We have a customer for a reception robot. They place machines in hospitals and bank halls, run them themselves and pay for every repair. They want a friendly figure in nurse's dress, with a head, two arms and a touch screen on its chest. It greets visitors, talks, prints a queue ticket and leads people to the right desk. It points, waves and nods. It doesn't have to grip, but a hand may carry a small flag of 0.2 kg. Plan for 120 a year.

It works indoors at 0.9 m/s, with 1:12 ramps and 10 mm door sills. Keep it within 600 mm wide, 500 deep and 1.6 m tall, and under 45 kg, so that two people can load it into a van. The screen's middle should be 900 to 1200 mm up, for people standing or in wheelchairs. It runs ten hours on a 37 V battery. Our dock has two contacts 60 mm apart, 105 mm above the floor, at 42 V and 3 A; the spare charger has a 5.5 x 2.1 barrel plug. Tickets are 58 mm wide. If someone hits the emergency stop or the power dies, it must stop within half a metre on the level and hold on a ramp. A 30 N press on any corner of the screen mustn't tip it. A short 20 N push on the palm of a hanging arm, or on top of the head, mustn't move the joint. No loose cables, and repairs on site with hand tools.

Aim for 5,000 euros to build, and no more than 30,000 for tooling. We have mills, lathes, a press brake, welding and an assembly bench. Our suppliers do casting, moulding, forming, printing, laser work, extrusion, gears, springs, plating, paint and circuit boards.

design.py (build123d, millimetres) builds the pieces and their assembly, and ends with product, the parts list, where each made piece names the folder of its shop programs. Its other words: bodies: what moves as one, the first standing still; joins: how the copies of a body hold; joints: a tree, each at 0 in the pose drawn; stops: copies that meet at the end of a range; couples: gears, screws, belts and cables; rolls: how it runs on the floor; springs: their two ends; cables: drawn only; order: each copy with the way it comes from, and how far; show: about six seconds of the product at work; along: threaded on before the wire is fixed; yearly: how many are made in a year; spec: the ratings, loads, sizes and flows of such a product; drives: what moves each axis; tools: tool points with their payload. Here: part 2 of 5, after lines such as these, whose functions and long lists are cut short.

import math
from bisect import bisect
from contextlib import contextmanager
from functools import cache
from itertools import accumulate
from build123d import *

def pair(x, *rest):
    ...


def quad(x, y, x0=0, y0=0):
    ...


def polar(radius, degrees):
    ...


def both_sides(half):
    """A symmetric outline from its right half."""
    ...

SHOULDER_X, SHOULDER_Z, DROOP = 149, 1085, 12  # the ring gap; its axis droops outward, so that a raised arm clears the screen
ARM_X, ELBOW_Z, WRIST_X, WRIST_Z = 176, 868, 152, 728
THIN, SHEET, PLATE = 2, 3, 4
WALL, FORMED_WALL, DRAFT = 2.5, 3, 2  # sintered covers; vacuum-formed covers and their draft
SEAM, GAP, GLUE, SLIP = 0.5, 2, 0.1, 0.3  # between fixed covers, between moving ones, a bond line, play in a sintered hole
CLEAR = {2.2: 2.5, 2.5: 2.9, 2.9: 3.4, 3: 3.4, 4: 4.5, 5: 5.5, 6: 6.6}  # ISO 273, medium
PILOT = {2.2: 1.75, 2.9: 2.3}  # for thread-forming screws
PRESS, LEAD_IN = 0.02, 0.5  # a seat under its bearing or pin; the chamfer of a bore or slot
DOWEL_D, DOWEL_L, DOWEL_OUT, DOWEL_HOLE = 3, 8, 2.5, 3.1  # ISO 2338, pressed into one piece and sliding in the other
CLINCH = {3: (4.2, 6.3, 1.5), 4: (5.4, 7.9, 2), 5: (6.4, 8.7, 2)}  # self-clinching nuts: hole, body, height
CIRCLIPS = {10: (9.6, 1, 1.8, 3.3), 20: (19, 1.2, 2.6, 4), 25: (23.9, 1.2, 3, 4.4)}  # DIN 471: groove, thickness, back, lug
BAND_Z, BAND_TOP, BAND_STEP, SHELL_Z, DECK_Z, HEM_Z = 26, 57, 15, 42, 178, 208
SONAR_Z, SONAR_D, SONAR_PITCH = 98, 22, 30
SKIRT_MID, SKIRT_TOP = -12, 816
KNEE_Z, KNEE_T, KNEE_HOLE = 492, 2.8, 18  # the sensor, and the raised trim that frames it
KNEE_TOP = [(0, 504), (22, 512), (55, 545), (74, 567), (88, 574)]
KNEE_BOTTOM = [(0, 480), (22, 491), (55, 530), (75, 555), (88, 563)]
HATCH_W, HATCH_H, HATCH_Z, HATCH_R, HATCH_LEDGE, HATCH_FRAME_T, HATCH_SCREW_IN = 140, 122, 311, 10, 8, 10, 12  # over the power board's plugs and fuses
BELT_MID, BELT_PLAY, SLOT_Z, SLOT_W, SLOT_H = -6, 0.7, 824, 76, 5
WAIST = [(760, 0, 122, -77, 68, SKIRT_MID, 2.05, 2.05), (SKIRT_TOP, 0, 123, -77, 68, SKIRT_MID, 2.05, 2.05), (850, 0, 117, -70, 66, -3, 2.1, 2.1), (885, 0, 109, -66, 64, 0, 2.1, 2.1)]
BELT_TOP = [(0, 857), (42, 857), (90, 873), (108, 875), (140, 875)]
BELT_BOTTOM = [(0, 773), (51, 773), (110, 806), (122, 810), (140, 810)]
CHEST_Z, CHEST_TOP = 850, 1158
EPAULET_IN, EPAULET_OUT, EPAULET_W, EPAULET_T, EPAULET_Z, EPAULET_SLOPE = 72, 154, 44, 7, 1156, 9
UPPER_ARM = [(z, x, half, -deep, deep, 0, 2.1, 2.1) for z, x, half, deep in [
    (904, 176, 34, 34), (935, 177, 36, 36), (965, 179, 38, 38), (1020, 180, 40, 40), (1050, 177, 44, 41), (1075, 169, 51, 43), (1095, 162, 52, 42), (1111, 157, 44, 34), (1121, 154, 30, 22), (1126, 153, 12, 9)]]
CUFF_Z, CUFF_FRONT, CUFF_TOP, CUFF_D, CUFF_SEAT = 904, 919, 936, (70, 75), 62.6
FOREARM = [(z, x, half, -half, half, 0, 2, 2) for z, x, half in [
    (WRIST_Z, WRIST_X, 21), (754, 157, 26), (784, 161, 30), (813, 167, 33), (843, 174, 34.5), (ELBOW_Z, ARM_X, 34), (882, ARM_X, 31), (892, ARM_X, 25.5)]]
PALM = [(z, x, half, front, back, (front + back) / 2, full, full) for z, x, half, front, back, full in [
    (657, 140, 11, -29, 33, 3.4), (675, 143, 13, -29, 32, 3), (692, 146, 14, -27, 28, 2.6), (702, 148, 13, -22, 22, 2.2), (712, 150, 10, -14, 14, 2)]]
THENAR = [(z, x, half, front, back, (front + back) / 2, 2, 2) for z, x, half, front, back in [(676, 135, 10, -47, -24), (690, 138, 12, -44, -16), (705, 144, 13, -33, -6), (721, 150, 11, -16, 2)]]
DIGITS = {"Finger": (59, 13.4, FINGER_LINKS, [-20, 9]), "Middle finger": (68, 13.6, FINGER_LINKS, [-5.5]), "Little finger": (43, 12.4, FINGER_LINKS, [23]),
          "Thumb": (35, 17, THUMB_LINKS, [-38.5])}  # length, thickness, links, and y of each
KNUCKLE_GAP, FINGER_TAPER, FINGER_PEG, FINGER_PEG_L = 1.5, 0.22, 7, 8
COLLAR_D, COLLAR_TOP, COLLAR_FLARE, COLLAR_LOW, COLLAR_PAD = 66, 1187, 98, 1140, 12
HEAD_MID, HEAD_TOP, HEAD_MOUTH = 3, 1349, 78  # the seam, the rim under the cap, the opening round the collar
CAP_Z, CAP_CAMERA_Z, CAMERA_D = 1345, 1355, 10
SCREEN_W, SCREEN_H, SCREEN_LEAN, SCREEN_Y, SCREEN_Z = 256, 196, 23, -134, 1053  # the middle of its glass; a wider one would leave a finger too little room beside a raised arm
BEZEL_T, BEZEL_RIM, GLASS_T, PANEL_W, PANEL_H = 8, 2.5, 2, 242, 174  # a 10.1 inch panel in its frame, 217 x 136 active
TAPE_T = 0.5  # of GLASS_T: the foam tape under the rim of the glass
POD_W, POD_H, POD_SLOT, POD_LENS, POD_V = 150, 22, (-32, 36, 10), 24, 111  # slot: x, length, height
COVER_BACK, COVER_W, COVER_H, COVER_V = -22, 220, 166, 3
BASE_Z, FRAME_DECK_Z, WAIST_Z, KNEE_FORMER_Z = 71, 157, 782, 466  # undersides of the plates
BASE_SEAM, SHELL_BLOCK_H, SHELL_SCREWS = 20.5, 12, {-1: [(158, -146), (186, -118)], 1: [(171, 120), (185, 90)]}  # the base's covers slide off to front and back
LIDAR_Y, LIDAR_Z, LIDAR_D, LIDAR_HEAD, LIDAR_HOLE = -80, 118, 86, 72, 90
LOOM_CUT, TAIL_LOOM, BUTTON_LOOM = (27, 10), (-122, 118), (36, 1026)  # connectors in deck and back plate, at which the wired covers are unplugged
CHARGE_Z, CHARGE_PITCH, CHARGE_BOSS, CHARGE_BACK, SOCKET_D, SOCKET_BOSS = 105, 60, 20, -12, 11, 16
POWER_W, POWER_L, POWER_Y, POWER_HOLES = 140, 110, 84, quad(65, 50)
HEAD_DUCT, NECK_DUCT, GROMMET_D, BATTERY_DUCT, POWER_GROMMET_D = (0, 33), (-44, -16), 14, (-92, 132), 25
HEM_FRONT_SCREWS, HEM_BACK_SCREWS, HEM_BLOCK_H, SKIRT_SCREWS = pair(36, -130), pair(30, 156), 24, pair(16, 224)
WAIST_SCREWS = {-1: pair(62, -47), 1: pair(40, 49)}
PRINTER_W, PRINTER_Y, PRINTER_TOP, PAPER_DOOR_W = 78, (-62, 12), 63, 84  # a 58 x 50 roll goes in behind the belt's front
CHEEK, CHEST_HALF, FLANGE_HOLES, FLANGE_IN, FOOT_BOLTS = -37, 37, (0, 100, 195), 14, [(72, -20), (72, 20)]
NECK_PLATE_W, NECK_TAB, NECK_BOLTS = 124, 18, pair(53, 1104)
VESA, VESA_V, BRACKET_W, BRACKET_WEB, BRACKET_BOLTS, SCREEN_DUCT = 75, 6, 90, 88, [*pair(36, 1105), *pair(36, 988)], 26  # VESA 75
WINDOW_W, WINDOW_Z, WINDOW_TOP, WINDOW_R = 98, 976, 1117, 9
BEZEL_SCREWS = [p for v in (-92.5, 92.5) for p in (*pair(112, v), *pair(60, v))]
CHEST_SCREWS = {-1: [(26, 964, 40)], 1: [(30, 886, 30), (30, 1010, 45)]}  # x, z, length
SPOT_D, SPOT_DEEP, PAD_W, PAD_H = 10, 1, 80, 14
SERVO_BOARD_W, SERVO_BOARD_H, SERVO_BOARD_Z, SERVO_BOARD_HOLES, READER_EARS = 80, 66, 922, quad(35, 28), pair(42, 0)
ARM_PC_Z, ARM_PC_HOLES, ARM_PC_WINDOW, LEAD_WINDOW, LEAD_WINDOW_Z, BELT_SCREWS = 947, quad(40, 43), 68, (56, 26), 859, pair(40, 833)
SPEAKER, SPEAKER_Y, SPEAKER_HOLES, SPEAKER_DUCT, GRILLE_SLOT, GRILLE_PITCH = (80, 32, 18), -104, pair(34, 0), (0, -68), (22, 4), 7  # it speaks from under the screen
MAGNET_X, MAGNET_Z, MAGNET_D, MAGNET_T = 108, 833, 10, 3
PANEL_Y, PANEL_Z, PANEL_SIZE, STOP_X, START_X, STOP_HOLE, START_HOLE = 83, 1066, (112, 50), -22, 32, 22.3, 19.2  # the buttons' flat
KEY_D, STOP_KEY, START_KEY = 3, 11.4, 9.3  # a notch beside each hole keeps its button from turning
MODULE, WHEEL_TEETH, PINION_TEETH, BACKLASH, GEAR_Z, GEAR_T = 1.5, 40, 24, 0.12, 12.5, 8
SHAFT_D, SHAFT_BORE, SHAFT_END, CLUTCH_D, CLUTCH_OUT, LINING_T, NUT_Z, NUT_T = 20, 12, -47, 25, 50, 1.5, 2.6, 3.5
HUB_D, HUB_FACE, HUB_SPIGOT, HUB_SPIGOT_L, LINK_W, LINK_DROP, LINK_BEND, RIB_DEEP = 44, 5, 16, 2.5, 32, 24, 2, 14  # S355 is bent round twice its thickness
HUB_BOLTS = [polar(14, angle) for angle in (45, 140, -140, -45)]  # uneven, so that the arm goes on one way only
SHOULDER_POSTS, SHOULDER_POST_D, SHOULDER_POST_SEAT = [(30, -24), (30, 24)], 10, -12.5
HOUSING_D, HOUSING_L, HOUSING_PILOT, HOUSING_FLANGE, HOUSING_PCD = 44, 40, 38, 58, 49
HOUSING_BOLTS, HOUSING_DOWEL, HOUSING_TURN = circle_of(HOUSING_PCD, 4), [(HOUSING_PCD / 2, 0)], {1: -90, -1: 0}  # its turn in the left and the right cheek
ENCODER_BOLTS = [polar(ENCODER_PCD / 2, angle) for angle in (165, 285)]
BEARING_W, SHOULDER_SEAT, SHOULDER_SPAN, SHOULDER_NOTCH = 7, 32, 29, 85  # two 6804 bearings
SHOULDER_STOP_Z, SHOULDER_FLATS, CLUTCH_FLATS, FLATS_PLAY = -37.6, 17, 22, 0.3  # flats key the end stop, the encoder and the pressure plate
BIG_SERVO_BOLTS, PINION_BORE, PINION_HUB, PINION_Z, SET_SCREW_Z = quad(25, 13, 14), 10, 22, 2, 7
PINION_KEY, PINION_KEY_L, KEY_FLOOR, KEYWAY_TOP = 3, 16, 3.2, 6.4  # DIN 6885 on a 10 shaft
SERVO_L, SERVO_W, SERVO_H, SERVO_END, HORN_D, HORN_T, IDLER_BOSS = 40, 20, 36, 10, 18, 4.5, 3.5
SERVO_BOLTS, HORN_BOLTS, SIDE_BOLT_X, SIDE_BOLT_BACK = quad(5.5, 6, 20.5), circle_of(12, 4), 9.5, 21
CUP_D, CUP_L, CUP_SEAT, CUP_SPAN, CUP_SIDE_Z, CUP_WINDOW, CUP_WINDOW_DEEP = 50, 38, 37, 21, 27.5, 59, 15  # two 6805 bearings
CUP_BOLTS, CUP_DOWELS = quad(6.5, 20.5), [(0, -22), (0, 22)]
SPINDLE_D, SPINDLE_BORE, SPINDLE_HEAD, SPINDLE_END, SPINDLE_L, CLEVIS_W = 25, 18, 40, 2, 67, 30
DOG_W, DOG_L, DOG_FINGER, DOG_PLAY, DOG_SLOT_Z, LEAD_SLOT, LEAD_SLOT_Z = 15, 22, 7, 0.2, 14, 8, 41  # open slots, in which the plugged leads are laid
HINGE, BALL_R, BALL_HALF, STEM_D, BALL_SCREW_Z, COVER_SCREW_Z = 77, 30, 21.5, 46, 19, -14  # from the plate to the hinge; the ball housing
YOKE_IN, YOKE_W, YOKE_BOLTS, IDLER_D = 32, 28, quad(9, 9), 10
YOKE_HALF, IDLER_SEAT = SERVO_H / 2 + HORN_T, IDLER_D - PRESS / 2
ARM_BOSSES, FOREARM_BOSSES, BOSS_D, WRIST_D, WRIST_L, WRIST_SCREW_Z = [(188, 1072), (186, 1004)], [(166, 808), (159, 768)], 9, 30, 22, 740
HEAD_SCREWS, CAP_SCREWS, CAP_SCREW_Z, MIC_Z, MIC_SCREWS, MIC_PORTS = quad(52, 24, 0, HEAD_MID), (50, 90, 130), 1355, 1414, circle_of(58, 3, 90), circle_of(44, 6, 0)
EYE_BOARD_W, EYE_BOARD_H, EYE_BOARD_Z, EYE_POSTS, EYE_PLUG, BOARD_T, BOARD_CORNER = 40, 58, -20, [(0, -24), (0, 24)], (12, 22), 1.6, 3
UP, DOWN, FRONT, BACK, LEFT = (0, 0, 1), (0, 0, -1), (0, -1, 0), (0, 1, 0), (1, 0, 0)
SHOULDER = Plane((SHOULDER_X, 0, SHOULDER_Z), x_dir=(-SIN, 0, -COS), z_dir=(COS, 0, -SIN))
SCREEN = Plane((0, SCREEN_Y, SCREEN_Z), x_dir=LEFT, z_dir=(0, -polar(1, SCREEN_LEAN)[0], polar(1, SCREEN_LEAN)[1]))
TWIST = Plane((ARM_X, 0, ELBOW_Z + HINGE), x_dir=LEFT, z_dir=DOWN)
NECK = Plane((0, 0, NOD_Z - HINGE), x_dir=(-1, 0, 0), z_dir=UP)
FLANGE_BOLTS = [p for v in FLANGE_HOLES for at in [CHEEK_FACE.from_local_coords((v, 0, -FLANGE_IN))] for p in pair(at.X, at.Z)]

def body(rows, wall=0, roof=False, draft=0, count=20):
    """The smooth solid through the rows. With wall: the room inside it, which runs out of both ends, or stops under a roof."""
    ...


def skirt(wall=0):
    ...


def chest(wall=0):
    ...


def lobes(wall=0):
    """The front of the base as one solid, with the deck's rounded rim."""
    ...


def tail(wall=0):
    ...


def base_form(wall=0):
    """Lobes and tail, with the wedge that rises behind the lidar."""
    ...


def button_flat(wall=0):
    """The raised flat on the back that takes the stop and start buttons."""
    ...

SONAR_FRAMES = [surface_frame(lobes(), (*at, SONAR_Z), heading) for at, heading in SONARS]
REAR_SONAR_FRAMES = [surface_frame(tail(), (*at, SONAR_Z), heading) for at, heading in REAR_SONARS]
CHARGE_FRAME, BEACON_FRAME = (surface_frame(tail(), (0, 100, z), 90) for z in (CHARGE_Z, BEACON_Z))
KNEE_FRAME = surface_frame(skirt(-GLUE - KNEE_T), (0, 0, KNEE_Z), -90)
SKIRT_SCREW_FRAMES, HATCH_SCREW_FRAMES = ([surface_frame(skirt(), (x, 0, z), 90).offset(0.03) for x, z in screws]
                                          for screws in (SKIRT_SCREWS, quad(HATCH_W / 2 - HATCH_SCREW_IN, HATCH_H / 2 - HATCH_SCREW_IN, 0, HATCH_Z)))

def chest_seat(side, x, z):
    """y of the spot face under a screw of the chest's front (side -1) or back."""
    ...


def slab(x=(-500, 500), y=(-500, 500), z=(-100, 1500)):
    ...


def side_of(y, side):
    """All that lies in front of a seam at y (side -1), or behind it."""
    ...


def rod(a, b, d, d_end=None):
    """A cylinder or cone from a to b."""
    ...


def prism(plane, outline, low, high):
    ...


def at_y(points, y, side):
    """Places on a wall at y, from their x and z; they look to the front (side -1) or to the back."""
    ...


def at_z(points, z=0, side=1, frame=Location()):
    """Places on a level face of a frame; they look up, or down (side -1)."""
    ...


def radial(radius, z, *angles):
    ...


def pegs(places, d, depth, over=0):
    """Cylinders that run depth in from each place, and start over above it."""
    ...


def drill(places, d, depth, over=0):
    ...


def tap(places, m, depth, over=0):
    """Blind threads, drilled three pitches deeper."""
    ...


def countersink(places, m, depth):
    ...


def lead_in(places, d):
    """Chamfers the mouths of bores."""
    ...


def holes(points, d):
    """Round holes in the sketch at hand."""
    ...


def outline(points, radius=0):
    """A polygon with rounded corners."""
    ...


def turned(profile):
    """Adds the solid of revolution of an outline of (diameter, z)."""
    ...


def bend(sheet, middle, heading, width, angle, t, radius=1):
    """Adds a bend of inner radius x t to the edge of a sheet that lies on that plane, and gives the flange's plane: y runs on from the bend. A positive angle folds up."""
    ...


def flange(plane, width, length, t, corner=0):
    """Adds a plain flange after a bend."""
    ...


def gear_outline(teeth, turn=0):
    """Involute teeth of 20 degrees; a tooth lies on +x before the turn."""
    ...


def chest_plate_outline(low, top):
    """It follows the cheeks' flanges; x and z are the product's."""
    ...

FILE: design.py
def make_back_plate():
    with BuildPart() as plate:
        with BuildSketch():
            add(outline(both_sides([(50, 808), *chest_plate_outline(840, 1015), (NECK_PLATE_W / 2 + 4, 1114)]), 5))
            with Locations((0, PANEL_Z)):
                RectangleRounded(104, 56, 10, mode=Mode.SUBTRACT)
            with Locations((0, ARM_PC_Z)):
                RectangleRounded(ARM_PC_WINDOW, ARM_PC_WINDOW, 6, mode=Mode.SUBTRACT)
            with Locations((0, LEAD_WINDOW_Z)):
                RectangleRounded(*LEAD_WINDOW, 8, mode=Mode.SUBTRACT)
            with Locations(BUTTON_LOOM):
                Rectangle(*LOOM_CUT, mode=Mode.SUBTRACT)
            holes(FLANGE_BOLTS[2:] + NECK_BOLTS, CLEAR[4])
            holes([p for x, z, _ in CHEST_SCREWS[1] for p in pair(x, z)] + BELT_SCREWS, CLINCH[4][0])
            holes([(x, ARM_PC_Z + z) for x, z in ARM_PC_HOLES], 3)
        extrude(amount=SHEET)
    return plate.part


def turntable_holes(frame):
    """What a sheet needs to carry a bus servo on one side and a bearing cup on the other."""
    drill(at_z([(0, 0)], 0, 1, frame), HORN_D + 1, SHEET)
    drill(at_z(CUP_BOLTS, 0, 1, frame), CLEAR[3], SHEET)
    drill(at_z(CUP_DOWELS, 0, 1, frame), DOWEL_HOLE, SHEET)
    countersink(at_z(SERVO_BOLTS, 0, 1, frame), 3, SHEET)


def make_neck_plate():
    """Its top lies on z = 0."""
    under, half = Plane.XY.offset(-SHEET), CHEST_HALF - 2 * SHEET
    with BuildPart() as plate:
        with BuildSketch(under):
            Rectangle(NECK_PLATE_W, 2 * half)
            RectangleRounded(2 * (NECK_BOLTS[1][0] - NECK_TAB / 2 - 4), 2 * CHEST_HALF - 3, 2)
            holes([NECK_DUCT], GROMMET_D)
        extrude(amount=SHEET)
        for side in (-1, 1):
            for x, _ in NECK_BOLTS:
                flange(bend(under, (x, side * half), 90 * side, NECK_TAB, -90, SHEET), NECK_TAB, 18, SHEET, 3)
            drill(at_y([(x, z - NECK.origin.Z) for x, z in NECK_BOLTS], side * CHEST_HALF, side), CLINCH[4][0], SHEET)
        turntable_holes(Rot(Z=180))
    return plate.part


BRACKET = SCREEN.offset(COVER_BACK - WALL - SHEET)
VESA_HOLES = quad(VESA / 2, VESA / 2, 0, VESA_V)


def make_screen_bracket():
    with BuildPart() as bracket:
        with BuildSketch(BRACKET):
            with Locations((0, VESA_V)):
                Rectangle(BRACKET_W, BRACKET_WEB)
            holes(VESA_HOLES, CLINCH[4][0])
            holes([(0, VESA_V)], SCREEN_DUCT)
        extrude(amount=SHEET)
        for side, (_, z) in ((1, BRACKET_BOLTS[0]), (-1, BRACKET_BOLTS[-1])):
            leg = bend(BRACKET, (0, VESA_V + side * BRACKET_WEB / 2), 90 * side, BRACKET_W, side * SCREEN_LEAN - 90, SHEET)
            length = -CHEST_HALF - 3 * SHEET - leg.origin.Y
            flange(leg, BRACKET_W, length, SHEET)
            foot = bend(leg, (0, length), 90, BRACKET_W, 90, SHEET)
            flange(foot, BRACKET_W, abs(z - foot.origin.Z) + 8, SHEET, 6)
        drill(at_y(BRACKET_BOLTS, -CHEST_HALF - SHEET, 1), CLINCH[4][0], SHEET)
        drill(at_z([SPEAKER_DUCT], WINDOW_Z, -1), GROMMET_D, 50)
    return bracket.part


# ---------------------------------------------------------------- shoulder: z runs outward from the cheek's face
def notch(half_angle, radius):
    """A sector about +x: an end stop's finger, or the room in which it swings."""
    return [(0, 0), polar(radius, -half_angle), polar(1.5 * radius, -half_angle / 2), polar(1.5 * radius, half_angle / 2), polar(radius, half_angle)]


HOUSING_NOTCH_Z, HOUSING_RIM, HOUSING_LAND = -33, -SHEET - 6, 29.5


def make_shoulder_housing():
    seat, end = SHOULDER_SEAT, -HOUSING_L  # seats 32 H7
    with BuildPart() as housing:
        turned([(seat + 1, 0), (HOUSING_PILOT - 1, 0), (HOUSING_PILOT, -0.5), (HOUSING_PILOT, -SHEET), (HOUSING_FLANGE, -SHEET), (HOUSING_FLANGE, HOUSING_RIM), (HOUSING_D, HOUSING_RIM), (HOUSING_D, end),
                (seat + 1, end), (seat, end + 0.5), (seat, BEARING_W - SHOULDER_SPAN), (HOUSING_LAND, BEARING_W - SHOULDER_SPAN), (HOUSING_LAND, -BEARING_W), (seat, -BEARING_W), (seat, -0.5)])
        drill(at_z(HOUSING_BOLTS, -SHEET), 4, -SHEET - HOUSING_RIM)
        drill(at_z(HOUSING_DOWEL, -SHEET), DOWEL_D, -SHEET - HOUSING_RIM)
        tap(at_z(ENCODER_BOLTS, end, -1), 3, 9)
        add(prism(Plane(Rot(Z=45)), notch(SHOULDER_NOTCH, HOUSING_D), end, HOUSING_NOTCH_Z), mode=Mode.SUBTRACT)
    return housing.part


HUB_Z, HUB_END, SHAFT_COLLAR, CLUTCH_THREAD = GEAR_Z + GEAR_T + LINING_T, HUB_FACE - CHEEK, 23, (1, 9)  # M25 x 1.5
CLUTCH_SEAT = CLUTCH_D - 0.04  # the greased wheel slips on it at 10 N m


def groove_under(d, z):
    """The outline of a DIN 471 groove whose upper flank lies at z."""
    floor, thick, *_ = CIRCLIPS[d]
    return [(d, z - thick - 0.1), (floor, z - thick - 0.1), (floor, z), (d, z)]


def flats(across, low, high):
    add([slab(y=(side * across / 2, side * across), z=(low, high)) for side in (-1, 1)], mode=Mode.SUBTRACT)


SHAFT_GROOVES = SHOULDER_STOP_Z - 0.1, -SHOULDER_SPAN
SHAFT_FLATS = [(SHOULDER_FLATS, SHAFT_END, SHOULDER_STOP_Z + PLATE + 0.1), (CLUTCH_FLATS, 0, GEAR_Z - 1)]


def make_shoulder_shaft():
    tip = HUB_END + HUB_SPIGOT_L
    with BuildPart() as shaft:  # journals 20 h6
        turned([(SHAFT_BORE + 1, SHAFT_END), (SHAFT_D - 1, SHAFT_END), (SHAFT_D, SHAFT_END + 0.5), *(p for z in SHAFT_GROOVES for p in groove_under(SHAFT_D, z)),
                (SHAFT_D, 0), (SHAFT_COLLAR, 0), (SHAFT_COLLAR, CLUTCH_THREAD[0]), (CLUTCH_D, CLUTCH_THREAD[0] + 1), (CLUTCH_D, CLUTCH_THREAD[1]), (CLUTCH_SEAT, CLUTCH_THREAD[1] + 1),
                (CLUTCH_SEAT, HUB_Z), (HUB_D, HUB_Z), (HUB_D, HUB_END - 0.5), (HUB_D - 1, HUB_END), (HUB_SPIGOT, HUB_END), (HUB_SPIGOT, tip - 0.5), (HUB_SPIGOT - 1, tip),
                (SHAFT_BORE + 1, tip), (SHAFT_BORE, tip - 0.5), (SHAFT_BORE, SHAFT_END + 0.5)])
        for sizes in SHAFT_FLATS:
            flats(*sizes)
        tap(at_z(HUB_BOLTS, HUB_END), 4, 10)
    return shaft.part


def make_shoulder_wheel():
    with BuildPart() as wheel:
        with BuildSketch():
            add(gear_outline(WHEEL_TEETH))
            holes([(0, 0)], CLUTCH_D)
        extrude(amount=GEAR_T)
        lead_in(at_z([(0, 0)], GEAR_T) + at_z([(0, 0)], 0, -1), CLUTCH_D)
    return wheel.part


PINION_TEETH_Z = GEAR_Z - 0.5, GEAR_Z + GEAR_T + 0.5


def make_shoulder_pinion():
    with BuildPart() as pinion:
        with BuildSketch(Plane.XY.offset(PINION_TEETH_Z[0])):
            add(gear_outline(PINION_TEETH))
        extrude(amount=PINION_TEETH_Z[1] - PINION_TEETH_Z[0])
        turned([(0, PINION_Z), (PINION_HUB, PINION_Z), (PINION_HUB, PINION_TEETH_Z[0]), (0, PINION_TEETH_Z[0])])
        drill(at_z([(0, 0)], PINION_TEETH_Z[1]), PINION_BORE, PINION_TEETH_Z[1])
        lead_in(at_z([(0, 0)], PINION_Z, -1), PINION_BORE)
        add(slab((0, KEYWAY_TOP), (-PINION_KEY / 2, PINION_KEY / 2)), mode=Mode.SUBTRACT)
        drill(radial(PINION_HUB / 2, SET_SCREW_Z, 0), 4, PINION_HUB / 2)
    return pinion.part


def keyed_hole(d, across):
    """In the sketch at hand: a hole that fits a shaft with two flats."""
    add(Face(Wire.make_circle((d + FLATS_PLAY) / 2)) & Face.make_rect(2 * d, across + FLATS_PLAY), mode=Mode.SUBTRACT)


def make_pressure_plate():
    """It turns with the shaft, so that a slipping wheel can't work the nut loose."""
    with BuildPart() as plate:
        with BuildSketch():
            Circle(CLUTCH_OUT / 2)
            keyed_hole(CLUTCH_D, CLUTCH_FLATS)
        extrude(amount=THIN)
    return plate.part


def make_shoulder_stop():
    with BuildPart() as stop:
        with BuildSketch():
            add(outline(notch(15, HOUSING_D)))
            Circle(HOUSING_D / 2, mode=Mode.INTERSECT)
            Circle((SHOULDER_SEAT - 1.5) / 2)
            keyed_hole(SHAFT_D, SHOULDER_FLATS)
        extrude(amount=PLATE)
    return stop.part


def make_clutch_lining():
    with BuildPart() as lining:
        with BuildSketch():
            Circle(CLUTCH_OUT / 2)
            holes([(0, 0)], CLUTCH_D + 0.4)
        extrude(amount=LINING_T)
    return lining.part


def make_arm_link():
    """From the shoulder's hub down to the twist servo, as it lies in the left arm."""
    disc, half, radius = SHOULDER.offset(HUB_FACE), LINK_W / 2, LINK_BEND
    with BuildPart() as link:
        with BuildSketch(disc):
            Circle(HUB_D / 2 - 2)
            Rectangle(LINK_DROP, LINK_W, align=(Align.MIN, Align.CENTER))
            holes([(0, 0)], HUB_SPIGOT + 0.2)
            holes(HUB_BOLTS, CLEAR[4])
        extrude(amount=SHEET)
        strip = bend(disc, (LINK_DROP, 0), 0, LINK_W, DROOP, SHEET, radius)
        length = strip.origin.Z - TWIST.origin.Z - (radius + 1) * SHEET
        flange(strip, LINK_W, length, SHEET)
        foot = bend(strip, (0, length), 90, LINK_W, 90, SHEET, radius)
        axis = ARM_X - foot.origin.X
        with BuildSketch(foot):
            add(outline(both_sides([(half, 0), (half, 2), (26, axis - 10), (26, axis + 9), (12, axis + 33)])))
        extrude(amount=SHEET)
        turntable_holes(TWIST)
    return link.part


def make_link_rib():
    """Welded along each edge of the arm link, round both its bends; x and y are the left arm's x and z."""
    def on_hub(down, out=0):
        at = SHOULDER.from_local_coords((down, 0, HUB_FACE + SHEET + out))
        return at.X, at.Z

    radius, foot = LINK_BEND * SHEET, TWIST.origin.Z + SHEET
    x, z = on_hub(LINK_DROP, radius)
    strip = x - radius
    with BuildPart() as rib:
        with BuildSketch():
            add(outline([on_hub(-11), on_hub(LINK_DROP), (strip, z), (strip, foot + radius), (x, foot), (strip + RIB_DEEP, foot), (strip + RIB_DEEP, z), on_hub(0, RIB_DEEP), on_hub(-11, 5)]))
        extrude(amount=THIN)
    return rib.part


# ---------------------------------------------------------------- turntable: z runs from the plate through the cup
CUP_LAND, CUP_LOW = 34.5, CUP_L - CUP_SPAN


def make_bearing_cup():
    seat, relief = CUP_SEAT - PRESS, CUP_SEAT + 0.5  # 37 N7
    with BuildPart() as cup:
        turned([(relief + 1, 0), (CUP_D, 0), (CUP_D, CUP_L - 0.5), (CUP_D - 1, CUP_L), (seat + 1, CUP_L), (seat, CUP_L - 0.5), (seat, CUP_L - BEARING_W), (CUP_LAND, CUP_L - BEARING_W),
                (CUP_LAND, CUP_LOW + BEARING_W), (seat, CUP_LOW + BEARING_W), (seat, CUP_LOW), (relief, CUP_LOW - 1), (relief, 0.5)])
        tap(at_z(CUP_BOLTS, 0, -1), 3, 7)
        drill(at_z(CUP_DOWELS, 0, -1), DOWEL_D, DOWEL_L)
        add([rod((x, y, DOWEL_L), (x, y, DOWEL_L + 0.3 * DOWEL_D), DOWEL_D, 0) for x, y in CUP_DOWELS], mode=Mode.SUBTRACT)
        drill(radial(CUP_D / 2, CUP_SIDE_Z, 0, 90, 180, 270), 3, CUP_D / 2 - 10)
        add(prism(Plane.XY, notch(CUP_WINDOW, CUP_D), 0, CUP_WINDOW_DEEP), mode=Mode.SUBTRACT)
    return cup.part


def make_bearing_spacer():
    """Between the inner rings; the spindle's collar and circlip shut all three in."""
    with BuildPart() as spacer:
        turned(ring(SPINDLE_D + 0.2, SPINDLE_COLLAR, 0, CUP_SPAN - 2 * BEARING_W))
    return spacer.part


HORN_FACE, SPINDLE_COLLAR, CLEVIS_FLOOR, CLEVIS_GAP = HORN_T - SHEET, 28, HINGE + SERVO_END - SERVO_L, SERVO_W + 0.1


def spindle_blank():
    head = CUP_L + 1
    with BuildPart() as blank:  # journal 25 h6
        turned([(SPINDLE_BORE, SPINDLE_END), (SPINDLE_D - 1, SPINDLE_END), (SPINDLE_D, SPINDLE_END + 0.5), *groove_under(SPINDLE_D, CUP_LOW), (SPINDLE_D, CUP_L), (SPINDLE_COLLAR, CUP_L),
                (SPINDLE_COLLAR, head), (SPINDLE_HEAD, head), (SPINDLE_HEAD, SPINDLE_L - 0.5), (SPINDLE_HEAD - 1, SPINDLE_L), (SPINDLE_BORE, SPINDLE_L)])
    return blank.part


def clevis_bolts(z):
    return [place for side in (-1, 1) for place in at_y(pair(SIDE_BOLT_X, z), side * CLEVIS_W / 2, side)]


def make_spindle():
    """A slot in its foot floats on the servo's dog; its head is a clevis, in which the next servo is bolted."""
    slot, gap = (DOG_W + DOG_PLAY) / 2, CLEVIS_GAP / 2
    with BuildPart() as spindle:
        add(spindle_blank())
        add(prism(Plane.YZ, both_sides([(slot + LEAD_IN, SPINDLE_END), (slot, SPINDLE_END + LEAD_IN), (slot, DOG_SLOT_Z)]), -SPINDLE_HEAD, SPINDLE_HEAD), mode=Mode.SUBTRACT)
        add(prism(Plane.YZ, both_sides([(gap, CLEVIS_FLOOR), (gap, SPINDLE_L - LEAD_IN), (gap + LEAD_IN, SPINDLE_L)]), -SPINDLE_HEAD, SPINDLE_HEAD), mode=Mode.SUBTRACT)
        flats(CLEVIS_W, CLEVIS_FLOOR, SPINDLE_L)
        add(slab((-LEAD_SLOT / 2, LEAD_SLOT / 2), z=(LEAD_SLOT_Z, SPINDLE_L)), mode=Mode.SUBTRACT)
        drill(clevis_bolts(HINGE - SIDE_BOLT_BACK), CLEAR[3], CLEVIS_W / 2 - gap)
        drill(clevis_bolts(HINGE + COVER_SCREW_Z)[::3], 3, CLEVIS_W / 2 - gap)
    return spindle.part


def make_spindle_stop():
    """Screwed to the horn, it is the dog that turns the spindle; its finger ends the travel in the cup's window."""
    with BuildPart() as stop:
        with BuildSketch():
            add(outline([(x, y) for y, x in both_sides([(DOG_W / 2, -DOG_L / 2), (DOG_W / 2, DOG_L / 2), (DOG_FINGER / 2, DOG_L / 2 + 4), (DOG_FINGER / 2, CUP_D / 2 - 2)])], 1))
            holes(HORN_BOLTS, CLEAR[2.5])
        extrude(amount=PLATE)
    return stop.part


# ---------------------------------------------------------------- hinge: about its axis, x; the spindle lies at -z
STEM_END = CUP_L + 1 - HINGE
BALL_SCREW, COVER_SCREW = at_y([(0, BALL_SCREW_Z)], 3, 1), at_y([(SIDE_BOLT_X, COVER_SCREW_Z)], CLEVIS_W / 2 + 3.5, 1)
BALL_GROOVE, BALL_WINDOW = 19, (12, 14)  # the head's leads lie in a groove, and their plugs pass the window
BALL_RELIEF = 11  # over this width the spindle's seat opens into the holes for horn and idler


def ball_half(side):
    """A cover round clevis and servo."""
    play, floor = 0.15, CLEVIS_FLOOR - HINGE
    with BuildPart() as half:
        add(Solid.make_sphere(BALL_R, Plane.YZ) & slab(x=(-BALL_HALF, BALL_HALF)))
        add(rod((0, 0, STEM_END), (0, 0, -BALL_HALF + 4), STEM_D))
        add(side_of(0, side), mode=Mode.INTERSECT)
        seat = rod((0, 0, STEM_END), (0, 0, 0), SPINDLE_HEAD + 2 * play) - slab(y=(side * CLEVIS_W / 2, side * 50), z=(floor + play, 0))
        add(seat - slab(y=(side * BALL_RELIEF / 2, side * 50), z=(SPINDLE_L - HINGE + play, 0)), mode=Mode.SUBTRACT)
        add(slab(*((-w / 2 - play, w / 2 + play) for w in (SERVO_H, SERVO_W)), (floor - play, SERVO_END + play)), mode=Mode.SUBTRACT)
        drill(clevis_bolts(-SIDE_BOLT_BACK), 6.5, 1, 2)
        drill(radial(BALL_R, 0, 0), HORN_D + 1.5, 2 * BALL_R)
        if side > 0:
            add(pegs(at_y([(0, BALL_SCREW_Z)], SEAM / 2, 1), BOSS_D, SEAM))
            drill(BALL_SCREW, CLEAR[2.9], 4)
            drill(COVER_SCREW, CLEAR[3], 4)
            drill(BALL_SCREW + COVER_SCREW, 6.5, 0, BALL_R)
            add(slab((-LEAD_SLOT / 2, LEAD_SLOT / 2), (0, BALL_GROOVE), (floor, 0)), mode=Mode.SUBTRACT)
            add(slab((-BALL_WINDOW[0] / 2, BALL_WINDOW[0] / 2), (0, BALL_R), (-BALL_WINDOW[1] / 2, BALL_WINDOW[1] / 2)), mode=Mode.SUBTRACT)
        else:
            drill(BALL_SCREW, PILOT[2.9], 12)
    return half.part


def make_ball_front():
    return ball_half(-1)


def make_ball_back():
    return ball_half(1)


def make_yoke():
    crown, flat = Plane.XY.offset(YOKE_IN), YOKE_HALF - THIN
    with BuildPart() as yoke:
        with BuildSketch(crown):
            Rectangle(2 * flat, YOKE_W)
            holes(YOKE_BOLTS, CLINCH[3][0])
        extrude(amount=THIN)
        for side in (-1, 1):
            leg, axis = bend(crown, (side * flat, 0), 90 - 90 * side, YOKE_W, -90, THIN), YOKE_IN - THIN
            with BuildSketch(leg):
                add(outline(both_sides([(YOKE_W / 2, 0), (YOKE_W / 2, 8), (10, axis)])))
                with Locations((0, axis)):
                    Circle(10)
                if side > 0:
                    holes([(x, axis + y) for x, y in HORN_BOLTS], CLEAR[2.5])
                else:
                    holes([(0, axis)], IDLER_SEAT)
            extrude(amount=THIN)
    return yoke.part


def make_forearm_link():
    """From the yoke's crown down to the wrist, as it lies in the left arm."""
    top = ELBOW_Z - YOKE_IN - THIN
    blade, wide = Plane((0, SHEET / 2, 0), x_dir=LEFT, z_dir=FRONT), 28
    (x0, z0), (x1, z1) = FOREARM_BOSSES
    with BuildPart() as link:
        with BuildSketch(blade):
            add(outline([(ARM_X - wide / 2, top - 2 * SHEET), (ARM_X - wide / 2, top - 10), (x0 - 10, z0), (x1 - 9, z1 - 9), (x1 + 9, z1 - 9), (ARM_X + wide / 2, top - 10), (ARM_X + wide / 2, top - 2 * SHEET)]))
            holes(FOREARM_BOSSES, CLEAR[2.9])
        extrude(amount=SHEET)
        flange(bend(blade, (ARM_X, top - 2 * SHEET), 90, wide, 90, SHEET), wide, 12, SHEET, 3)
        drill(at_z([(ARM_X + x, y) for x, y in YOKE_BOLTS if y < 0], top), CLEAR[3], SHEET)
    return link.part


def make_head_plate():
    with BuildPart() as plate:
        with BuildSketch():
            with Locations((0, HEAD_MID)):
                RectangleRounded(122, 84, 24)
            holes(YOKE_BOLTS + HEAD_SCREWS, CLEAR[3])
            holes([HEAD_DUCT], GROMMET_D)
            holes(pair(32, HEAD_MID), 24)
        extrude(amount=SHEET)
    return plate.part


def board(width, height, points, d):
    with BuildPart() as bare:
        with BuildSketch():
            RectangleRounded(width, height, BOARD_CORNER)
            holes(points, d)
        extrude(amount=BOARD_T)
    return bare.part


def make_power_board():
    return board(POWER_W, POWER_L, POWER_HOLES, 3.2)


def make_servo_board():
    return board(SERVO_BOARD_W, SERVO_BOARD_H, SERVO_BOARD_HOLES, 3.2)


def make_eye_board():
    return board(EYE_BOARD_W, EYE_BOARD_H, EYE_POSTS, 2.7)


CONTACT_D, CONTACT_T, CONTACT_L, CONTACT_THREAD = 18, 3, 20, 11
CONTACT_NUT_T, TERMINAL_T = 2.5, 0.8  # the terminal lies between two thin nuts, so that no plastic carries its contact pressure


def make_charge_contact():
    with BuildPart() as contact:
        turned([(0, CONTACT_T), (CONTACT_D - 2, CONTACT_T), (CONTACT_D, CONTACT_T - 1), (CONTACT_D, 0), (5, 0), (5, 0.5 - CONTACT_L), (4, -CONTACT_L), (0, -CONTACT_L)])
    return contact.part


# ---------------------------------------------------------------- covers of base, skirt and chest, in the product's frame
SONAR_HOLES, REAR_SONAR_HOLES = ([place for frame in frames for place in at_z(pair(SONAR_PITCH / 2, 0), 0, 1, frame)] for frames in (SONAR_FRAMES, REAR_SONAR_FRAMES))
CONTACTS, SOCKET = at_z(pair(CHARGE_PITCH / 2, 0), 0, 1, CHARGE_FRAME), at_z([(0, 0)], 0, 1, CHARGE_FRAME)


def base_half(side):
    with BuildPart() as half:
        add(base_form() & slab(y=(BASE_SEAM + side * SEAM / 2, side * 500), z=(SHELL_Z, HEM_Z - SEAM)))
        add(base_form(FORMED_WALL), mode=Mode.SUBTRACT)
        if side < 0:
            drill(SONAR_HOLES, SONAR_D, 8, 3)
            with BuildSketch(Plane.XY.offset(DECK_Z - 2 * FORMED_WALL)):  # open to the back, so that it slides past the lidar
                with Locations((0, LIDAR_Y + 100)):
                    SlotCenterToCenter(200, LIDAR_HOLE, rotation=90)
            extrude(amount=50, mode=Mode.SUBTRACT)
        else:
            drill(CONTACTS, CHARGE_BOSS + 0.5, 10, 3)
            drill(SOCKET, SOCKET_BOSS + 0.5, 10, 3)
            drill(REAR_SONAR_HOLES, SONAR_D, 8, 3)
            drill([BEACON_FRAME.location], KNEE_HOLE, 8, 3)
    return half.part


def make_base_shell():
    return base_half(-1)


def make_tail_cover():
    return base_half(1)


def mirrored(left):
    with BuildPart() as right:
        add(left)
        mirror(about=Plane.YZ, mode=Mode.REPLACE)
    return right.part


@cache
def shell_block(side):
    """Bonded inside a cover of the base, it is screwed up against the base plate."""
    (x, y0), (_, y1) = SHELL_SCREWS[side]
    with BuildPart() as block:
        add(slab((x - 9, 300), (min(y0, y1) - 9, max(y0, y1) + 9), (BASE_Z - SHELL_BLOCK_H, BASE_Z)) & (tail if side > 0 else lobes)(FORMED_WALL + GLUE))
        drill(at_z(SHELL_SCREWS[side], BASE_Z), CLEAR[4], SHELL_BLOCK_H)
    return block.part


def make_left_shell_block():
    return shell_block(-1)


def make_right_shell_block():
    return mirrored(shell_block(-1))


def make_left_tail_block():
    return shell_block(1)


def make_right_tail_block():
    return mirrored(shell_block(1))

def make_front_band():
    with BuildPart() as band:
        add(lobes(-GLUE - FORMED_WALL) & slab(y=(-500, BAND_STEP), z=(BAND_Z, BAND_TOP)))
        add(lobes(-GLUE), mode=Mode.SUBTRACT)
    return band.part


def make_rear_band():
    with BuildPart() as band:
        add(tail(-GLUE - FORMED_WALL) & slab(y=(BAND_STEP + 6, 500), z=(BAND_Z, BAND_TOP)))
        add(tail(-GLUE), mode=Mode.SUBTRACT)
    return band.part


def make_charge_block():
    with BuildPart() as block:
        add(slab((-CHARGE_PITCH / 2 - 14, CHARGE_PITCH / 2 + 14), (-14, 14), (CHARGE_BACK, 5)).moved(CHARGE_FRAME.location) & tail(FORMED_WALL + GLUE))
        add(pegs(CONTACTS, CHARGE_BOSS, -CHARGE_BACK) + pegs(SOCKET, SOCKET_BOSS, -CHARGE_BACK))
        drill(CONTACTS, CLEAR[5], -CHARGE_BACK)
        drill(SOCKET, SOCKET_D + 0.4, -CHARGE_BACK)
    return block.part


def hatch_window(grow, radius):
    """All that lies behind the hatch's outline, grown by so much."""
    return Solid.extrude(Plane.XZ * Pos(0, HATCH_Z) * outline(both_sides([(HATCH_W / 2 + grow, k * (HATCH_H / 2 + grow)) for k in (-1, 1)]), radius), (0, 250, 0))


def skirt_half(side):
    with BuildPart() as half:
        add(skirt() & slab(y=(SKIRT_MID + side * SEAM / 2, side * 500), z=(HEM_Z, SKIRT_TOP)))
        add(skirt(FORMED_WALL), mode=Mode.SUBTRACT)
        if side < 0:
            drill([KNEE_FRAME.location], KNEE_HOLE, 10)
            with BuildSketch(Plane.XZ):
                with Locations((0, WAIST_Z + PLATE)):
                    RectangleRounded(PAPER_DOOR_W, 60, 8, align=(Align.CENTER, Align.MIN))
            extrude(amount=100, mode=Mode.SUBTRACT)
        else:
            drill([frame.location for frame in SKIRT_SCREW_FRAMES], CLEAR[2.9], 6, 1)
            add(hatch_window(0, HATCH_R), mode=Mode.SUBTRACT)
    return half.part


def make_skirt_front():
    return skirt_half(-1)


def make_skirt_back():
    return skirt_half(1)


def make_hatch_frame():
    """Bonded inside the skirt, it is the ledge on which the hatch lies."""
    room = skirt(FORMED_WALL + GLUE)
    with BuildPart() as frame:
        add(hatch_window(HATCH_LEDGE, HATCH_R) & room)
        add(room.moved(Pos(Y=-HATCH_FRAME_T)), mode=Mode.SUBTRACT)
        add(hatch_window(-HATCH_LEDGE, 32), mode=Mode.SUBTRACT)
        drill([place.location for place in HATCH_SCREW_FRAMES], PILOT[2.9], 20)
    return frame.part


def make_hatch():
    with BuildPart() as hatch:
        add(hatch_window(-SEAM, HATCH_R - SEAM) & skirt())
        add(skirt(FORMED_WALL), mode=Mode.SUBTRACT)
        drill([place.location for place in HATCH_SCREW_FRAMES], CLEAR[2.9], 6, 1)
    return hatch.part


def skirt_block(screws, side, z, high):
    """A block that fills the skirt's wall beyond a pair of screws; they enter its face at z."""
    x, y = screws[1]
    with BuildPart() as block:
        add(slab((-x - 8, x + 8), (y - side * 7, side * 300), (z, z + high)) & skirt(FORMED_WALL + GLUE))
        drill(at_z(screws, z, -math.copysign(1, high)), PILOT[2.9], 11.5)
    return block.part


def make_hem_block():
    return skirt_block(HEM_FRONT_SCREWS, -1, HEM_Z + SHEET, HEM_BLOCK_H - 6)


def make_hem_pad():
    with BuildPart() as pad:
        add(skirt_block(HEM_BACK_SCREWS, 1, HEM_Z + SHEET, HEM_BLOCK_H))
        drill([frame.location for frame in SKIRT_SCREW_FRAMES], PILOT[2.9], 14.5)
    return pad.part


def make_front_waist_block():
    return skirt_block(WAIST_SCREWS[-1], -1, WAIST_Z, -14)


def make_back_waist_block():
    return skirt_block(WAIST_SCREWS[1], 1, WAIST_Z, -14)


def make_knee_strap_front():
    with BuildPart() as strap:
        with BuildSketch(Plane.XZ.offset(SEAM / 2 - SKIRT_MID)):
            with BuildLine():
                for edge in (KNEE_TOP, KNEE_BOTTOM):
                    Spline(edge, tangents=[(1, 0), (1, 0)])
                Line(KNEE_TOP[0], KNEE_BOTTOM[0])
                Polyline(KNEE_TOP[-1], (110, KNEE_TOP[-1][1]), (110, KNEE_BOTTOM[-1][1]), KNEE_BOTTOM[-1])
            make_face()
            mirror(about=Plane.YZ)
        extrude(amount=100, dir=FRONT)
        add(skirt(-GLUE - KNEE_T), mode=Mode.INTERSECT)
        add(skirt(-GLUE), mode=Mode.SUBTRACT)
        drill([KNEE_FRAME.location], KNEE_HOLE, 10, 1)
    return strap.part


def make_knee_strap_back():
    with BuildPart() as strap:
        add(skirt(-GLUE - KNEE_T) & slab(y=(SKIRT_MID + SEAM / 2, 200), z=(KNEE_BOTTOM[-1][1], KNEE_TOP[-1][1])))
        add(skirt(-GLUE), mode=Mode.SUBTRACT)
    return strap.part


BELT_SEAT = 65  # y under the heads of its screws


def belt_half(side):
    edges = BELT_BOTTOM[1:] + BELT_TOP[:0:-1] if side < 0 else [BELT_BOTTOM[-1], BELT_TOP[-1]]
    magnets, screws = at_y(pair(MAGNET_X, MAGNET_Z), BELT_MID, -side), at_y(BELT_SCREWS, BELT_SEAT, 1)
    lugs = [slab((x - math.copysign(8, x), 2 * x), (BELT_MID - 9, BELT_MID + 9), (z - 8, z + 8)) for x, z in pair(MAGNET_X, MAGNET_Z)]
    chute = slab((-SLOT_W / 2 - 2, SLOT_W / 2 + 2), (-100, PRINTER_Y[0] - 1.5), (SLOT_Z - 6, SLOT_Z + 6))  # it leads the ticket from the printer to the slot
    with BuildPart() as half:
        add(body(WAIST, -BELT_PLAY - WALL, count=10) & prism(Plane.XZ, both_sides(edges), -BELT_MID - side * SEAM / 2, -side * 200))
        add(body(WAIST, -BELT_PLAY, count=10) - lugs - chute - pegs(screws, 13, BELT_SEAT - CHEST_HALF - SHEET, 10), mode=Mode.SUBTRACT)
        drill(magnets, MAGNET_D + SLIP, MAGNET_T)
        if side < 0:
            with BuildSketch(Plane.XZ):
                with Locations((0, SLOT_Z)):
                    SlotOverall(SLOT_W, SLOT_H)
            extrude(amount=100, mode=Mode.SUBTRACT)
        else:
            drill(screws, CLEAR[4], 30)
            drill(screws, 8.5, 0, 10)
    return half.part


def make_belt_front():
    return belt_half(-1)


def make_belt_back():
    return belt_half(1)


SHOULDER_CAP_T = 2
CHEST_END, SHOULDER_CAP_SCREWS = SHOULDER.offset(-GAP / 2 - SHOULDER_CAP_T), at_z(SHOULDER_POSTS, SHOULDER_POST_SEAT, 1, SHOULDER)
BUTTON_HOLES = [(STOP_X, STOP_HOLE, STOP_KEY), (START_X, START_HOLE, START_KEY)]


def chest_screws(side):
    return [(place, length) for x, z, length in CHEST_SCREWS[side] for place in at_y(pair(x, z), chest_seat(side, x, z), side)]


def chest_half(side):
    screws = [place for place, _ in chest_screws(side)]
    with BuildPart() as half:
        add((chest() + button_flat() if side > 0 else chest()) & slab(y=(side * SEAM / 2, side * 500), z=(CHEST_Z, CHEST_TOP)))
        add(chest(FORMED_WALL) + button_flat(FORMED_WALL) if side > 0 else chest(FORMED_WALL), mode=Mode.SUBTRACT)
        shoulder = slab((-100, 80), z=(0, 100)).moved(CHEST_END.location)
        add([shoulder, shoulder.mirror(Plane.YZ)], mode=Mode.SUBTRACT)
        drill(screws, CLEAR[4], 6)
        drill(screws, SPOT_D, 0, 5)
        if side < 0:
            with BuildSketch(Plane.XZ):
                with Locations((0, (WINDOW_Z + WINDOW_TOP) / 2)):
                    RectangleRounded(WINDOW_W, WINDOW_TOP - WINDOW_Z, WINDOW_R)
            extrude(amount=100, mode=Mode.SUBTRACT)
        else:
            for x, d, key in BUTTON_HOLES:
                drill(at_y([(x, PANEL_Z)], PANEL_Y, 1), d, FORMED_WALL)
                drill(at_y([(x + key, PANEL_Z)], PANEL_Y, 1), KEY_D, FORMED_WALL)
    return half.part


def make_chest_front():
    return chest_half(-1)


def make_chest_back():
    return chest_half(1)


def chest_pad(side, k):
    """Bonded inside a chest shell, it stands on the frame's plate."""
    x, z, _ = CHEST_SCREWS[side][k]
    face = side * (CHEST_HALF + SHEET)
    with BuildPart() as pad:
        add(slab((-PAD_W / 2, PAD_W / 2), (face, side * 100), (z - PAD_H / 2, z + PAD_H / 2)) & chest(FORMED_WALL + GLUE))
        add(slab((7 - x, x - 7), (face, face + side * 14), (z - PAD_H, z + PAD_H)), mode=Mode.SUBTRACT)
        drill(at_y(pair(x, z), face, -side), CLEAR[4], 60)
    return pad.part


def make_chest_pad():
    return chest_pad(-1, 0)


def make_lower_back_pad():
    return chest_pad(1, 0)


def make_upper_back_pad():
    return chest_pad(1, 1)


def make_shoulder_cap():
    """The dark ring that closes the chest round the shoulder's hub. It stands on the cheek, so that both shells of the chest come off past it."""
    def across(solid):
        return (solid & Face.make_rect(220, 200, CHEST_END)).faces()[0]

    with BuildPart() as cap:
        add(Solid.extrude(across(chest()), CHEST_END.z_dir * SHOULDER_CAP_T))
        add(Solid.extrude(across(chest(FORMED_WALL + 0.4)), CHEST_END.z_dir * -3))
        add(pegs(at_z(SHOULDER_POSTS, 0, 1, CHEST_END), SHOULDER_POST_D, -CHEEK - GAP / 2 - SHOULDER_CAP_T))
        drill([SHOULDER.location], HUB_D + 2, 10)
        drill(SHOULDER_CAP_SCREWS, CLEAR[3], -CHEEK)
        drill(SHOULDER_CAP_SCREWS, 6.2, 0, 20)
    return cap.part


def make_epaulet():
    top, long = Plane(Pos(EPAULET_IN, 0, EPAULET_Z) * Rot(Y=EPAULET_SLOPE)), EPAULET_OUT - EPAULET_IN
    with BuildPart() as epaulet:
        with BuildSketch(top):
            add(outline([(0, 6 - EPAULET_W / 2), (long, -EPAULET_W / 2), (long, EPAULET_W / 2), (0, EPAULET_W / 2 - 6)], 12))
        extrude(amount=-EPAULET_T)
        fillet(epaulet.edges().filter_by(top), 2.5)
        with BuildSketch(top.offset(-EPAULET_T / 2)):
            with Locations((long / 2 - 5, 0)):
                RectangleRounded(long - 22, EPAULET_W - 20, 8)
        extrude(amount=-20)
        add(chest(-2 * GLUE), mode=Mode.SUBTRACT)
    return epaulet.part


COLLAR_SCREWS = radial(COLLAR_D / 2 - 0.3, NECK.origin.Z + CUP_SIDE_Z, 0, 180)


def make_collar():
    inner, outer, seat = COLLAR_D / 2 - WALL, COLLAR_D / 2, CHEST_TOP + SEAM
    with BuildPart() as collar:
        with BuildSketch(Plane.XZ):
            with BuildLine():
                Polyline((outer, seat + 15), (outer, COLLAR_TOP), (inner, COLLAR_TOP), (inner, COLLAR_LOW), (outer, COLLAR_LOW), (outer, seat), (COLLAR_FLARE / 2 + 5, seat), (COLLAR_FLARE / 2 + 5, seat + 1.5))
                TangentArc((outer, seat + 15), (COLLAR_FLARE / 2 + 5, seat + 1.5), tangent=(0.3, -1))
            make_face()
        revolve()
        for side in (-1, 1):  # pads on the bearing cup
            add(slab((side * 20, side * (inner + 1)), (-COLLAR_PAD / 2, COLLAR_PAD / 2), (COLLAR_LOW, COLLAR_LOW + 14)))
        drill(at_z([(0, 0)], COLLAR_TOP), CUP_D + SLIP, 80)
        drill(COLLAR_SCREWS, CLEAR[3], 10)
        drill(COLLAR_SCREWS, 7, 0, 2)
    return collar.part


# ---------------------------------------------------------------- screen, in its own frame
def screen_outline(less):
    wide, high, pod = SCREEN_W / 2 - less, SCREEN_H / 2 - less, POD_W / 2 - less
    return outline(both_sides([(wide, -high), (wide, high), (pod + 4, high), (pod - 4, high + POD_H)]), 4)


POD_ROOM, LEAD_GROOVE, BEZEL_CORNER, BEZEL_PILOTS = (116, 14), (12, 4), 1.5, 5.1
GLASS_SEAT, PANEL_WINDOW = (SCREEN_W - 2 * BEZEL_RIM, SCREEN_H - 2 * BEZEL_RIM), (PANEL_W + 1, PANEL_H + 1)
GLASS, GLASS_CORNER = [side - 1 for side in GLASS_SEAT], 2


def make_screen_bezel():
    with BuildPart() as bezel:
        with BuildSketch():
            add(screen_outline(0))
            RectangleRounded(*PANEL_WINDOW, BEZEL_CORNER, mode=Mode.SUBTRACT)
            with Locations((POD_SLOT[0], POD_V)):
                SlotOverall(*POD_SLOT[1:], mode=Mode.SUBTRACT)
            holes([(POD_LENS, POD_V)], CAMERA_D)
        extrude(amount=-BEZEL_T)
        with BuildSketch():
            RectangleRounded(*GLASS_SEAT, BEZEL_CORNER)
        extrude(amount=-GLASS_T, mode=Mode.SUBTRACT)
        with BuildSketch(Plane.XY.offset(-BEZEL_T)):
            with Locations((0, POD_V)):
                RectangleRounded(*POD_ROOM, BEZEL_CORNER)
        extrude(amount=BEZEL_T - GLASS_T, mode=Mode.SUBTRACT)
        add(slab((-LEAD_GROOVE[0] / 2, LEAD_GROOVE[0] / 2), (PANEL_H / 2, POD_V), (-BEZEL_T, LEAD_GROOVE[1] - BEZEL_T)), mode=Mode.SUBTRACT)  # the camera's lead
        drill(at_z(BEZEL_SCREWS, -BEZEL_T, -1), PILOT[2.2], BEZEL_PILOTS)
    return bezel.part


def make_screen_tape():
    """It holds the glass, and gives as the bezel grows with heat."""
    with BuildPart() as tape:
        with BuildSketch():
            RectangleRounded(*GLASS, GLASS_CORNER)
            RectangleRounded(*PANEL_WINDOW, BEZEL_CORNER, mode=Mode.SUBTRACT)
        extrude(amount=TAPE_T)
    return tape.part


COVER_LIP, COVER_HOLE = 2, 2.9  # its holes are wide, since a sintered cover shrinks unevenly against the routed bezel


def make_screen_cover():
    lip = -BEZEL_T - COVER_LIP
    with BuildPart() as cover:
        with BuildSketch(Plane.XY.offset(-BEZEL_T)):
            add(screen_outline(1.5))
        extrude(amount=-COVER_LIP)
        for mode, less, start, end in ((Mode.ADD, 0, lip, COVER_BACK), (Mode.SUBTRACT, WALL, -BEZEL_T, COVER_BACK + WALL)):
            with BuildSketch(Plane.XY.offset(start)):
                RectangleRounded(PANEL_W - 2 * less, PANEL_H + 4 - 2 * less, 12)
            with BuildSketch(Plane.XY.offset(end)):
                with Locations((0, COVER_V)):
                    RectangleRounded(COVER_W - less, COVER_H - 2 * less, 12)
            loft(mode=mode)
        drill(at_z(BEZEL_SCREWS, lip, -1), COVER_HOLE, COVER_LIP)
        drill(at_z(VESA_HOLES, COVER_BACK, -1), CLEAR[4], WALL)
        drill(at_z([(0, VESA_V)], COVER_BACK, -1), SCREEN_DUCT, WALL)
    return cover.part


SPEAKER_SEAT = Pos(0, SPEAKER_Y, WINDOW_Z - 1)


def make_screen_shroud():
    """It hides the bracket between screen and chest; in the product's frame."""
    with BuildPart() as shroud:
        for mode, grow, floor in ((Mode.ADD, WALL, COVER_BACK), (Mode.SUBTRACT, 0, COVER_BACK - WALL)):
            with BuildSketch(Plane.XZ.offset(CHEST_HALF - 1 + grow), mode=Mode.PRIVATE) as section:
                with Locations((0, (WINDOW_Z + WINDOW_TOP) / 2)):
                    RectangleRounded(WINDOW_W + 2 + 2 * grow, WINDOW_TOP - WINDOW_Z + 2 + 2 * grow, WINDOW_R + grow)
            add(extrude(section.sketch, 120, mode=Mode.PRIVATE).split(SCREEN.offset(floor), Keep.BOTTOM), mode=mode)
        add(chest(-SEAM), mode=Mode.SUBTRACT)
        drill(at_z(VESA_HOLES, COVER_BACK, 1, SCREEN), CLEAR[4], WALL)
        drill(at_z([(0, VESA_V)], COVER_BACK, 1, SCREEN), SCREEN_DUCT, WALL)
        drill(at_z(SPEAKER_HOLES, 0, 1, SPEAKER_SEAT), CLEAR[3], WALL)
        with BuildSketch(Plane(SPEAKER_SEAT)):
            with GridLocations(GRILLE_PITCH, 0, 7, 1):
                SlotOverall(*GRILLE_SLOT, rotation=90)
        extrude(amount=-WALL, mode=Mode.SUBTRACT)
    return shroud.part


# ---------------------------------------------------------------- arm covers, as they lie on the left arm
ARM_SCREWS, FOREARM_SCREWS = at_y(ARM_BOSSES, 3.5, 1), at_y(FOREARM_BOSSES, SHEET / 2 + 2.5, 1)
CUFF_SCREW = at_y([(ARM_X, TWIST.origin.Z - CUP_SIDE_Z)], 35.5, 1)
WRIST_SCREW = at_y([(WRIST_X, WRIST_SCREW_Z)], WRIST_D / 2 + 3, 1)
NOTCH_ROUND = 0.8  # on the rim of the forearm's notch


def under_cuff_edge(more):
    """All below the cuff's upper edge, which dips at the front."""
    edge = Edge.make_spline([(100, -50, CUFF_FRONT - 2 + more), (100, -32, CUFF_FRONT + more), (100, -14, CUFF_TOP - 6 + more), (100, 6, CUFF_TOP + more)], [BACK, BACK])
    corners = [edge @ 1, (100, 50, CUFF_TOP + more), (100, 50, 880), (100, -50, 880), edge @ 0]
    return Solid.extrude(Face(Wire([edge, *(Edge.make_line(a, b) for a, b in zip(corners, corners[1:]))])), (150, 0, 0))


def shell_screws(screws, side, pilot):
    """Holes of screws that go through the back half into the front one."""
    if side > 0:
        drill(screws, CLEAR[2.9], 6)
        drill(screws, 6.2, 0, 50)
    else:
        drill(screws, PILOT[2.9], pilot)


@cache
def upper_arm_half(side):
    end, axis, low = SHOULDER.offset(GAP / 2), lambda d, z0, z1: rod((ARM_X, 0, z0), (ARM_X, 0, z1), d), CUFF_Z + 7
    room = body(UPPER_ARM, WALL, roof=True).split(end.offset(WALL)) & slab(z=(CUFF_TOP + 4, 1200))
    with BuildPart() as half:
        add(body(UPPER_ARM).split(end) & slab(y=(side * SEAM / 2, side * 100), z=(low, 1200)))
        add(room - pegs(ARM_SCREWS, BOSS_D, 60, 60), mode=Mode.SUBTRACT)
        add(pegs(at_y(ARM_BOSSES, 0, -side), BOSS_D, SEAM / 2))
        add(axis(CUFF_SEAT - 4, low + 11, CUFF_TOP + 6) - pegs(CUFF_SCREW, BOSS_D, 20), mode=Mode.SUBTRACT)
        add(axis(CUP_D + 0.2, low - 1, CUFF_TOP), mode=Mode.SUBTRACT)
        add(under_cuff_edge(SEAM) - axis(CUFF_SEAT, 870, 950), mode=Mode.SUBTRACT)
        drill([end.location], HUB_D + 0.3, 1, WALL + 1)
        shell_screws(ARM_SCREWS, side, 15)
        if side > 0:
            drill(CUFF_SCREW, CLEAR[3], 15)
    return half.part


@cache
def forearm_half(side):
    wide = STEM_D + 3
    with BuildPart() as half:
        add(body(FOREARM) & side_of(0, side))
        bosses = pegs(at_y(FOREARM_BOSSES, side * SHEET / 2, -side), BOSS_D, 50)
        add((body(FOREARM, WALL) & slab(z=(WRIST_Z + WRIST_L - 3, 900))) - bosses, mode=Mode.SUBTRACT)
        drill(at_z([(WRIST_X, 0)], WRIST_Z, -1), WRIST_D + 0.2, WRIST_L)
        drill(at_z([(ARM_X, 0)], ELBOW_Z, -1), wide, 50)
        if side < 0:  # the notch in which the ball's stem swings
            add([slab((ARM_X - wide / 2, ARM_X + wide / 2), (-60, 0), (ELBOW_Z - 1.5, 920)), rod((ARM_X, 0, ELBOW_Z - 1.5), (ARM_X, -60, ELBOW_Z - 1.5), wide)], mode=Mode.SUBTRACT)
            skin = half.faces().sort_by(SortBy.AREA)[-1]
            fillet([edge for edge in skin.edges() if abs((edge @ 0.5).X - ARM_X) < wide / 2 + 0.1 and (edge @ 0.5).Z > ELBOW_Z - wide], NOTCH_ROUND)
        shell_screws(FOREARM_SCREWS + (WRIST_SCREW if side > 0 else []), side, 15)
    return half.part


def digit_roots(name):
    """Where a finger or the thumb leaves the left hand."""
    z, x, *_ = (THENAR if name == "Thumb" else PALM)[0]
    return at_z([(x, y) for y in DIGITS[name][3]], z)


def knuckles(name):
    """The ends of a digit's links, from its root."""
    length, _, links, _ = DIGITS[name]
    return list(accumulate((Vector(-polar(share * length, curl)[1], 0, -polar(share * length, curl)[0]) for share, curl in links), initial=Vector(0, 0, -KNUCKLE_GAP)))


FINGERTIP = tuple(round(v) for v in digit_roots("Middle finger")[0].position + knuckles("Middle finger")[-1])


def make_digit(name):
    """The fingers only gesture: the knuckles are fixed in a slight curl, and the peg is bonded in the palm."""
    length, d, links, _ = DIGITS[name]
    ends, thick = knuckles(name), [d * (1 - FINGER_TAPER * share) for share in accumulate((share for share, _ in links), initial=0)]
    with BuildPart() as digit:
        add(rod((0, 0, FINGER_PEG_L), (0, 0, -5), FINGER_PEG))
        for k, (a, b) in enumerate(zip(ends, ends[1:])):
            gap, last = (b - a).normalized() * KNUCKLE_GAP / 2, k == len(links) - 1
            link = rod(a + gap, b if last else b - gap, thick[k], thick[k + 1])
            root, tip = link.edges().filter_by(GeomType.CIRCLE).sort_by(SortBy.RADIUS)[::-1]
            link = link.fillet(thick[-1] / 2 - 0.5 if last else 1.5, [tip])
            add(link.fillet(1.5, [root]))
            if k:
                add(rod(a + (0, -d / 4, 0), a + (0, d / 4, 0), d / 2))
    return digit.part
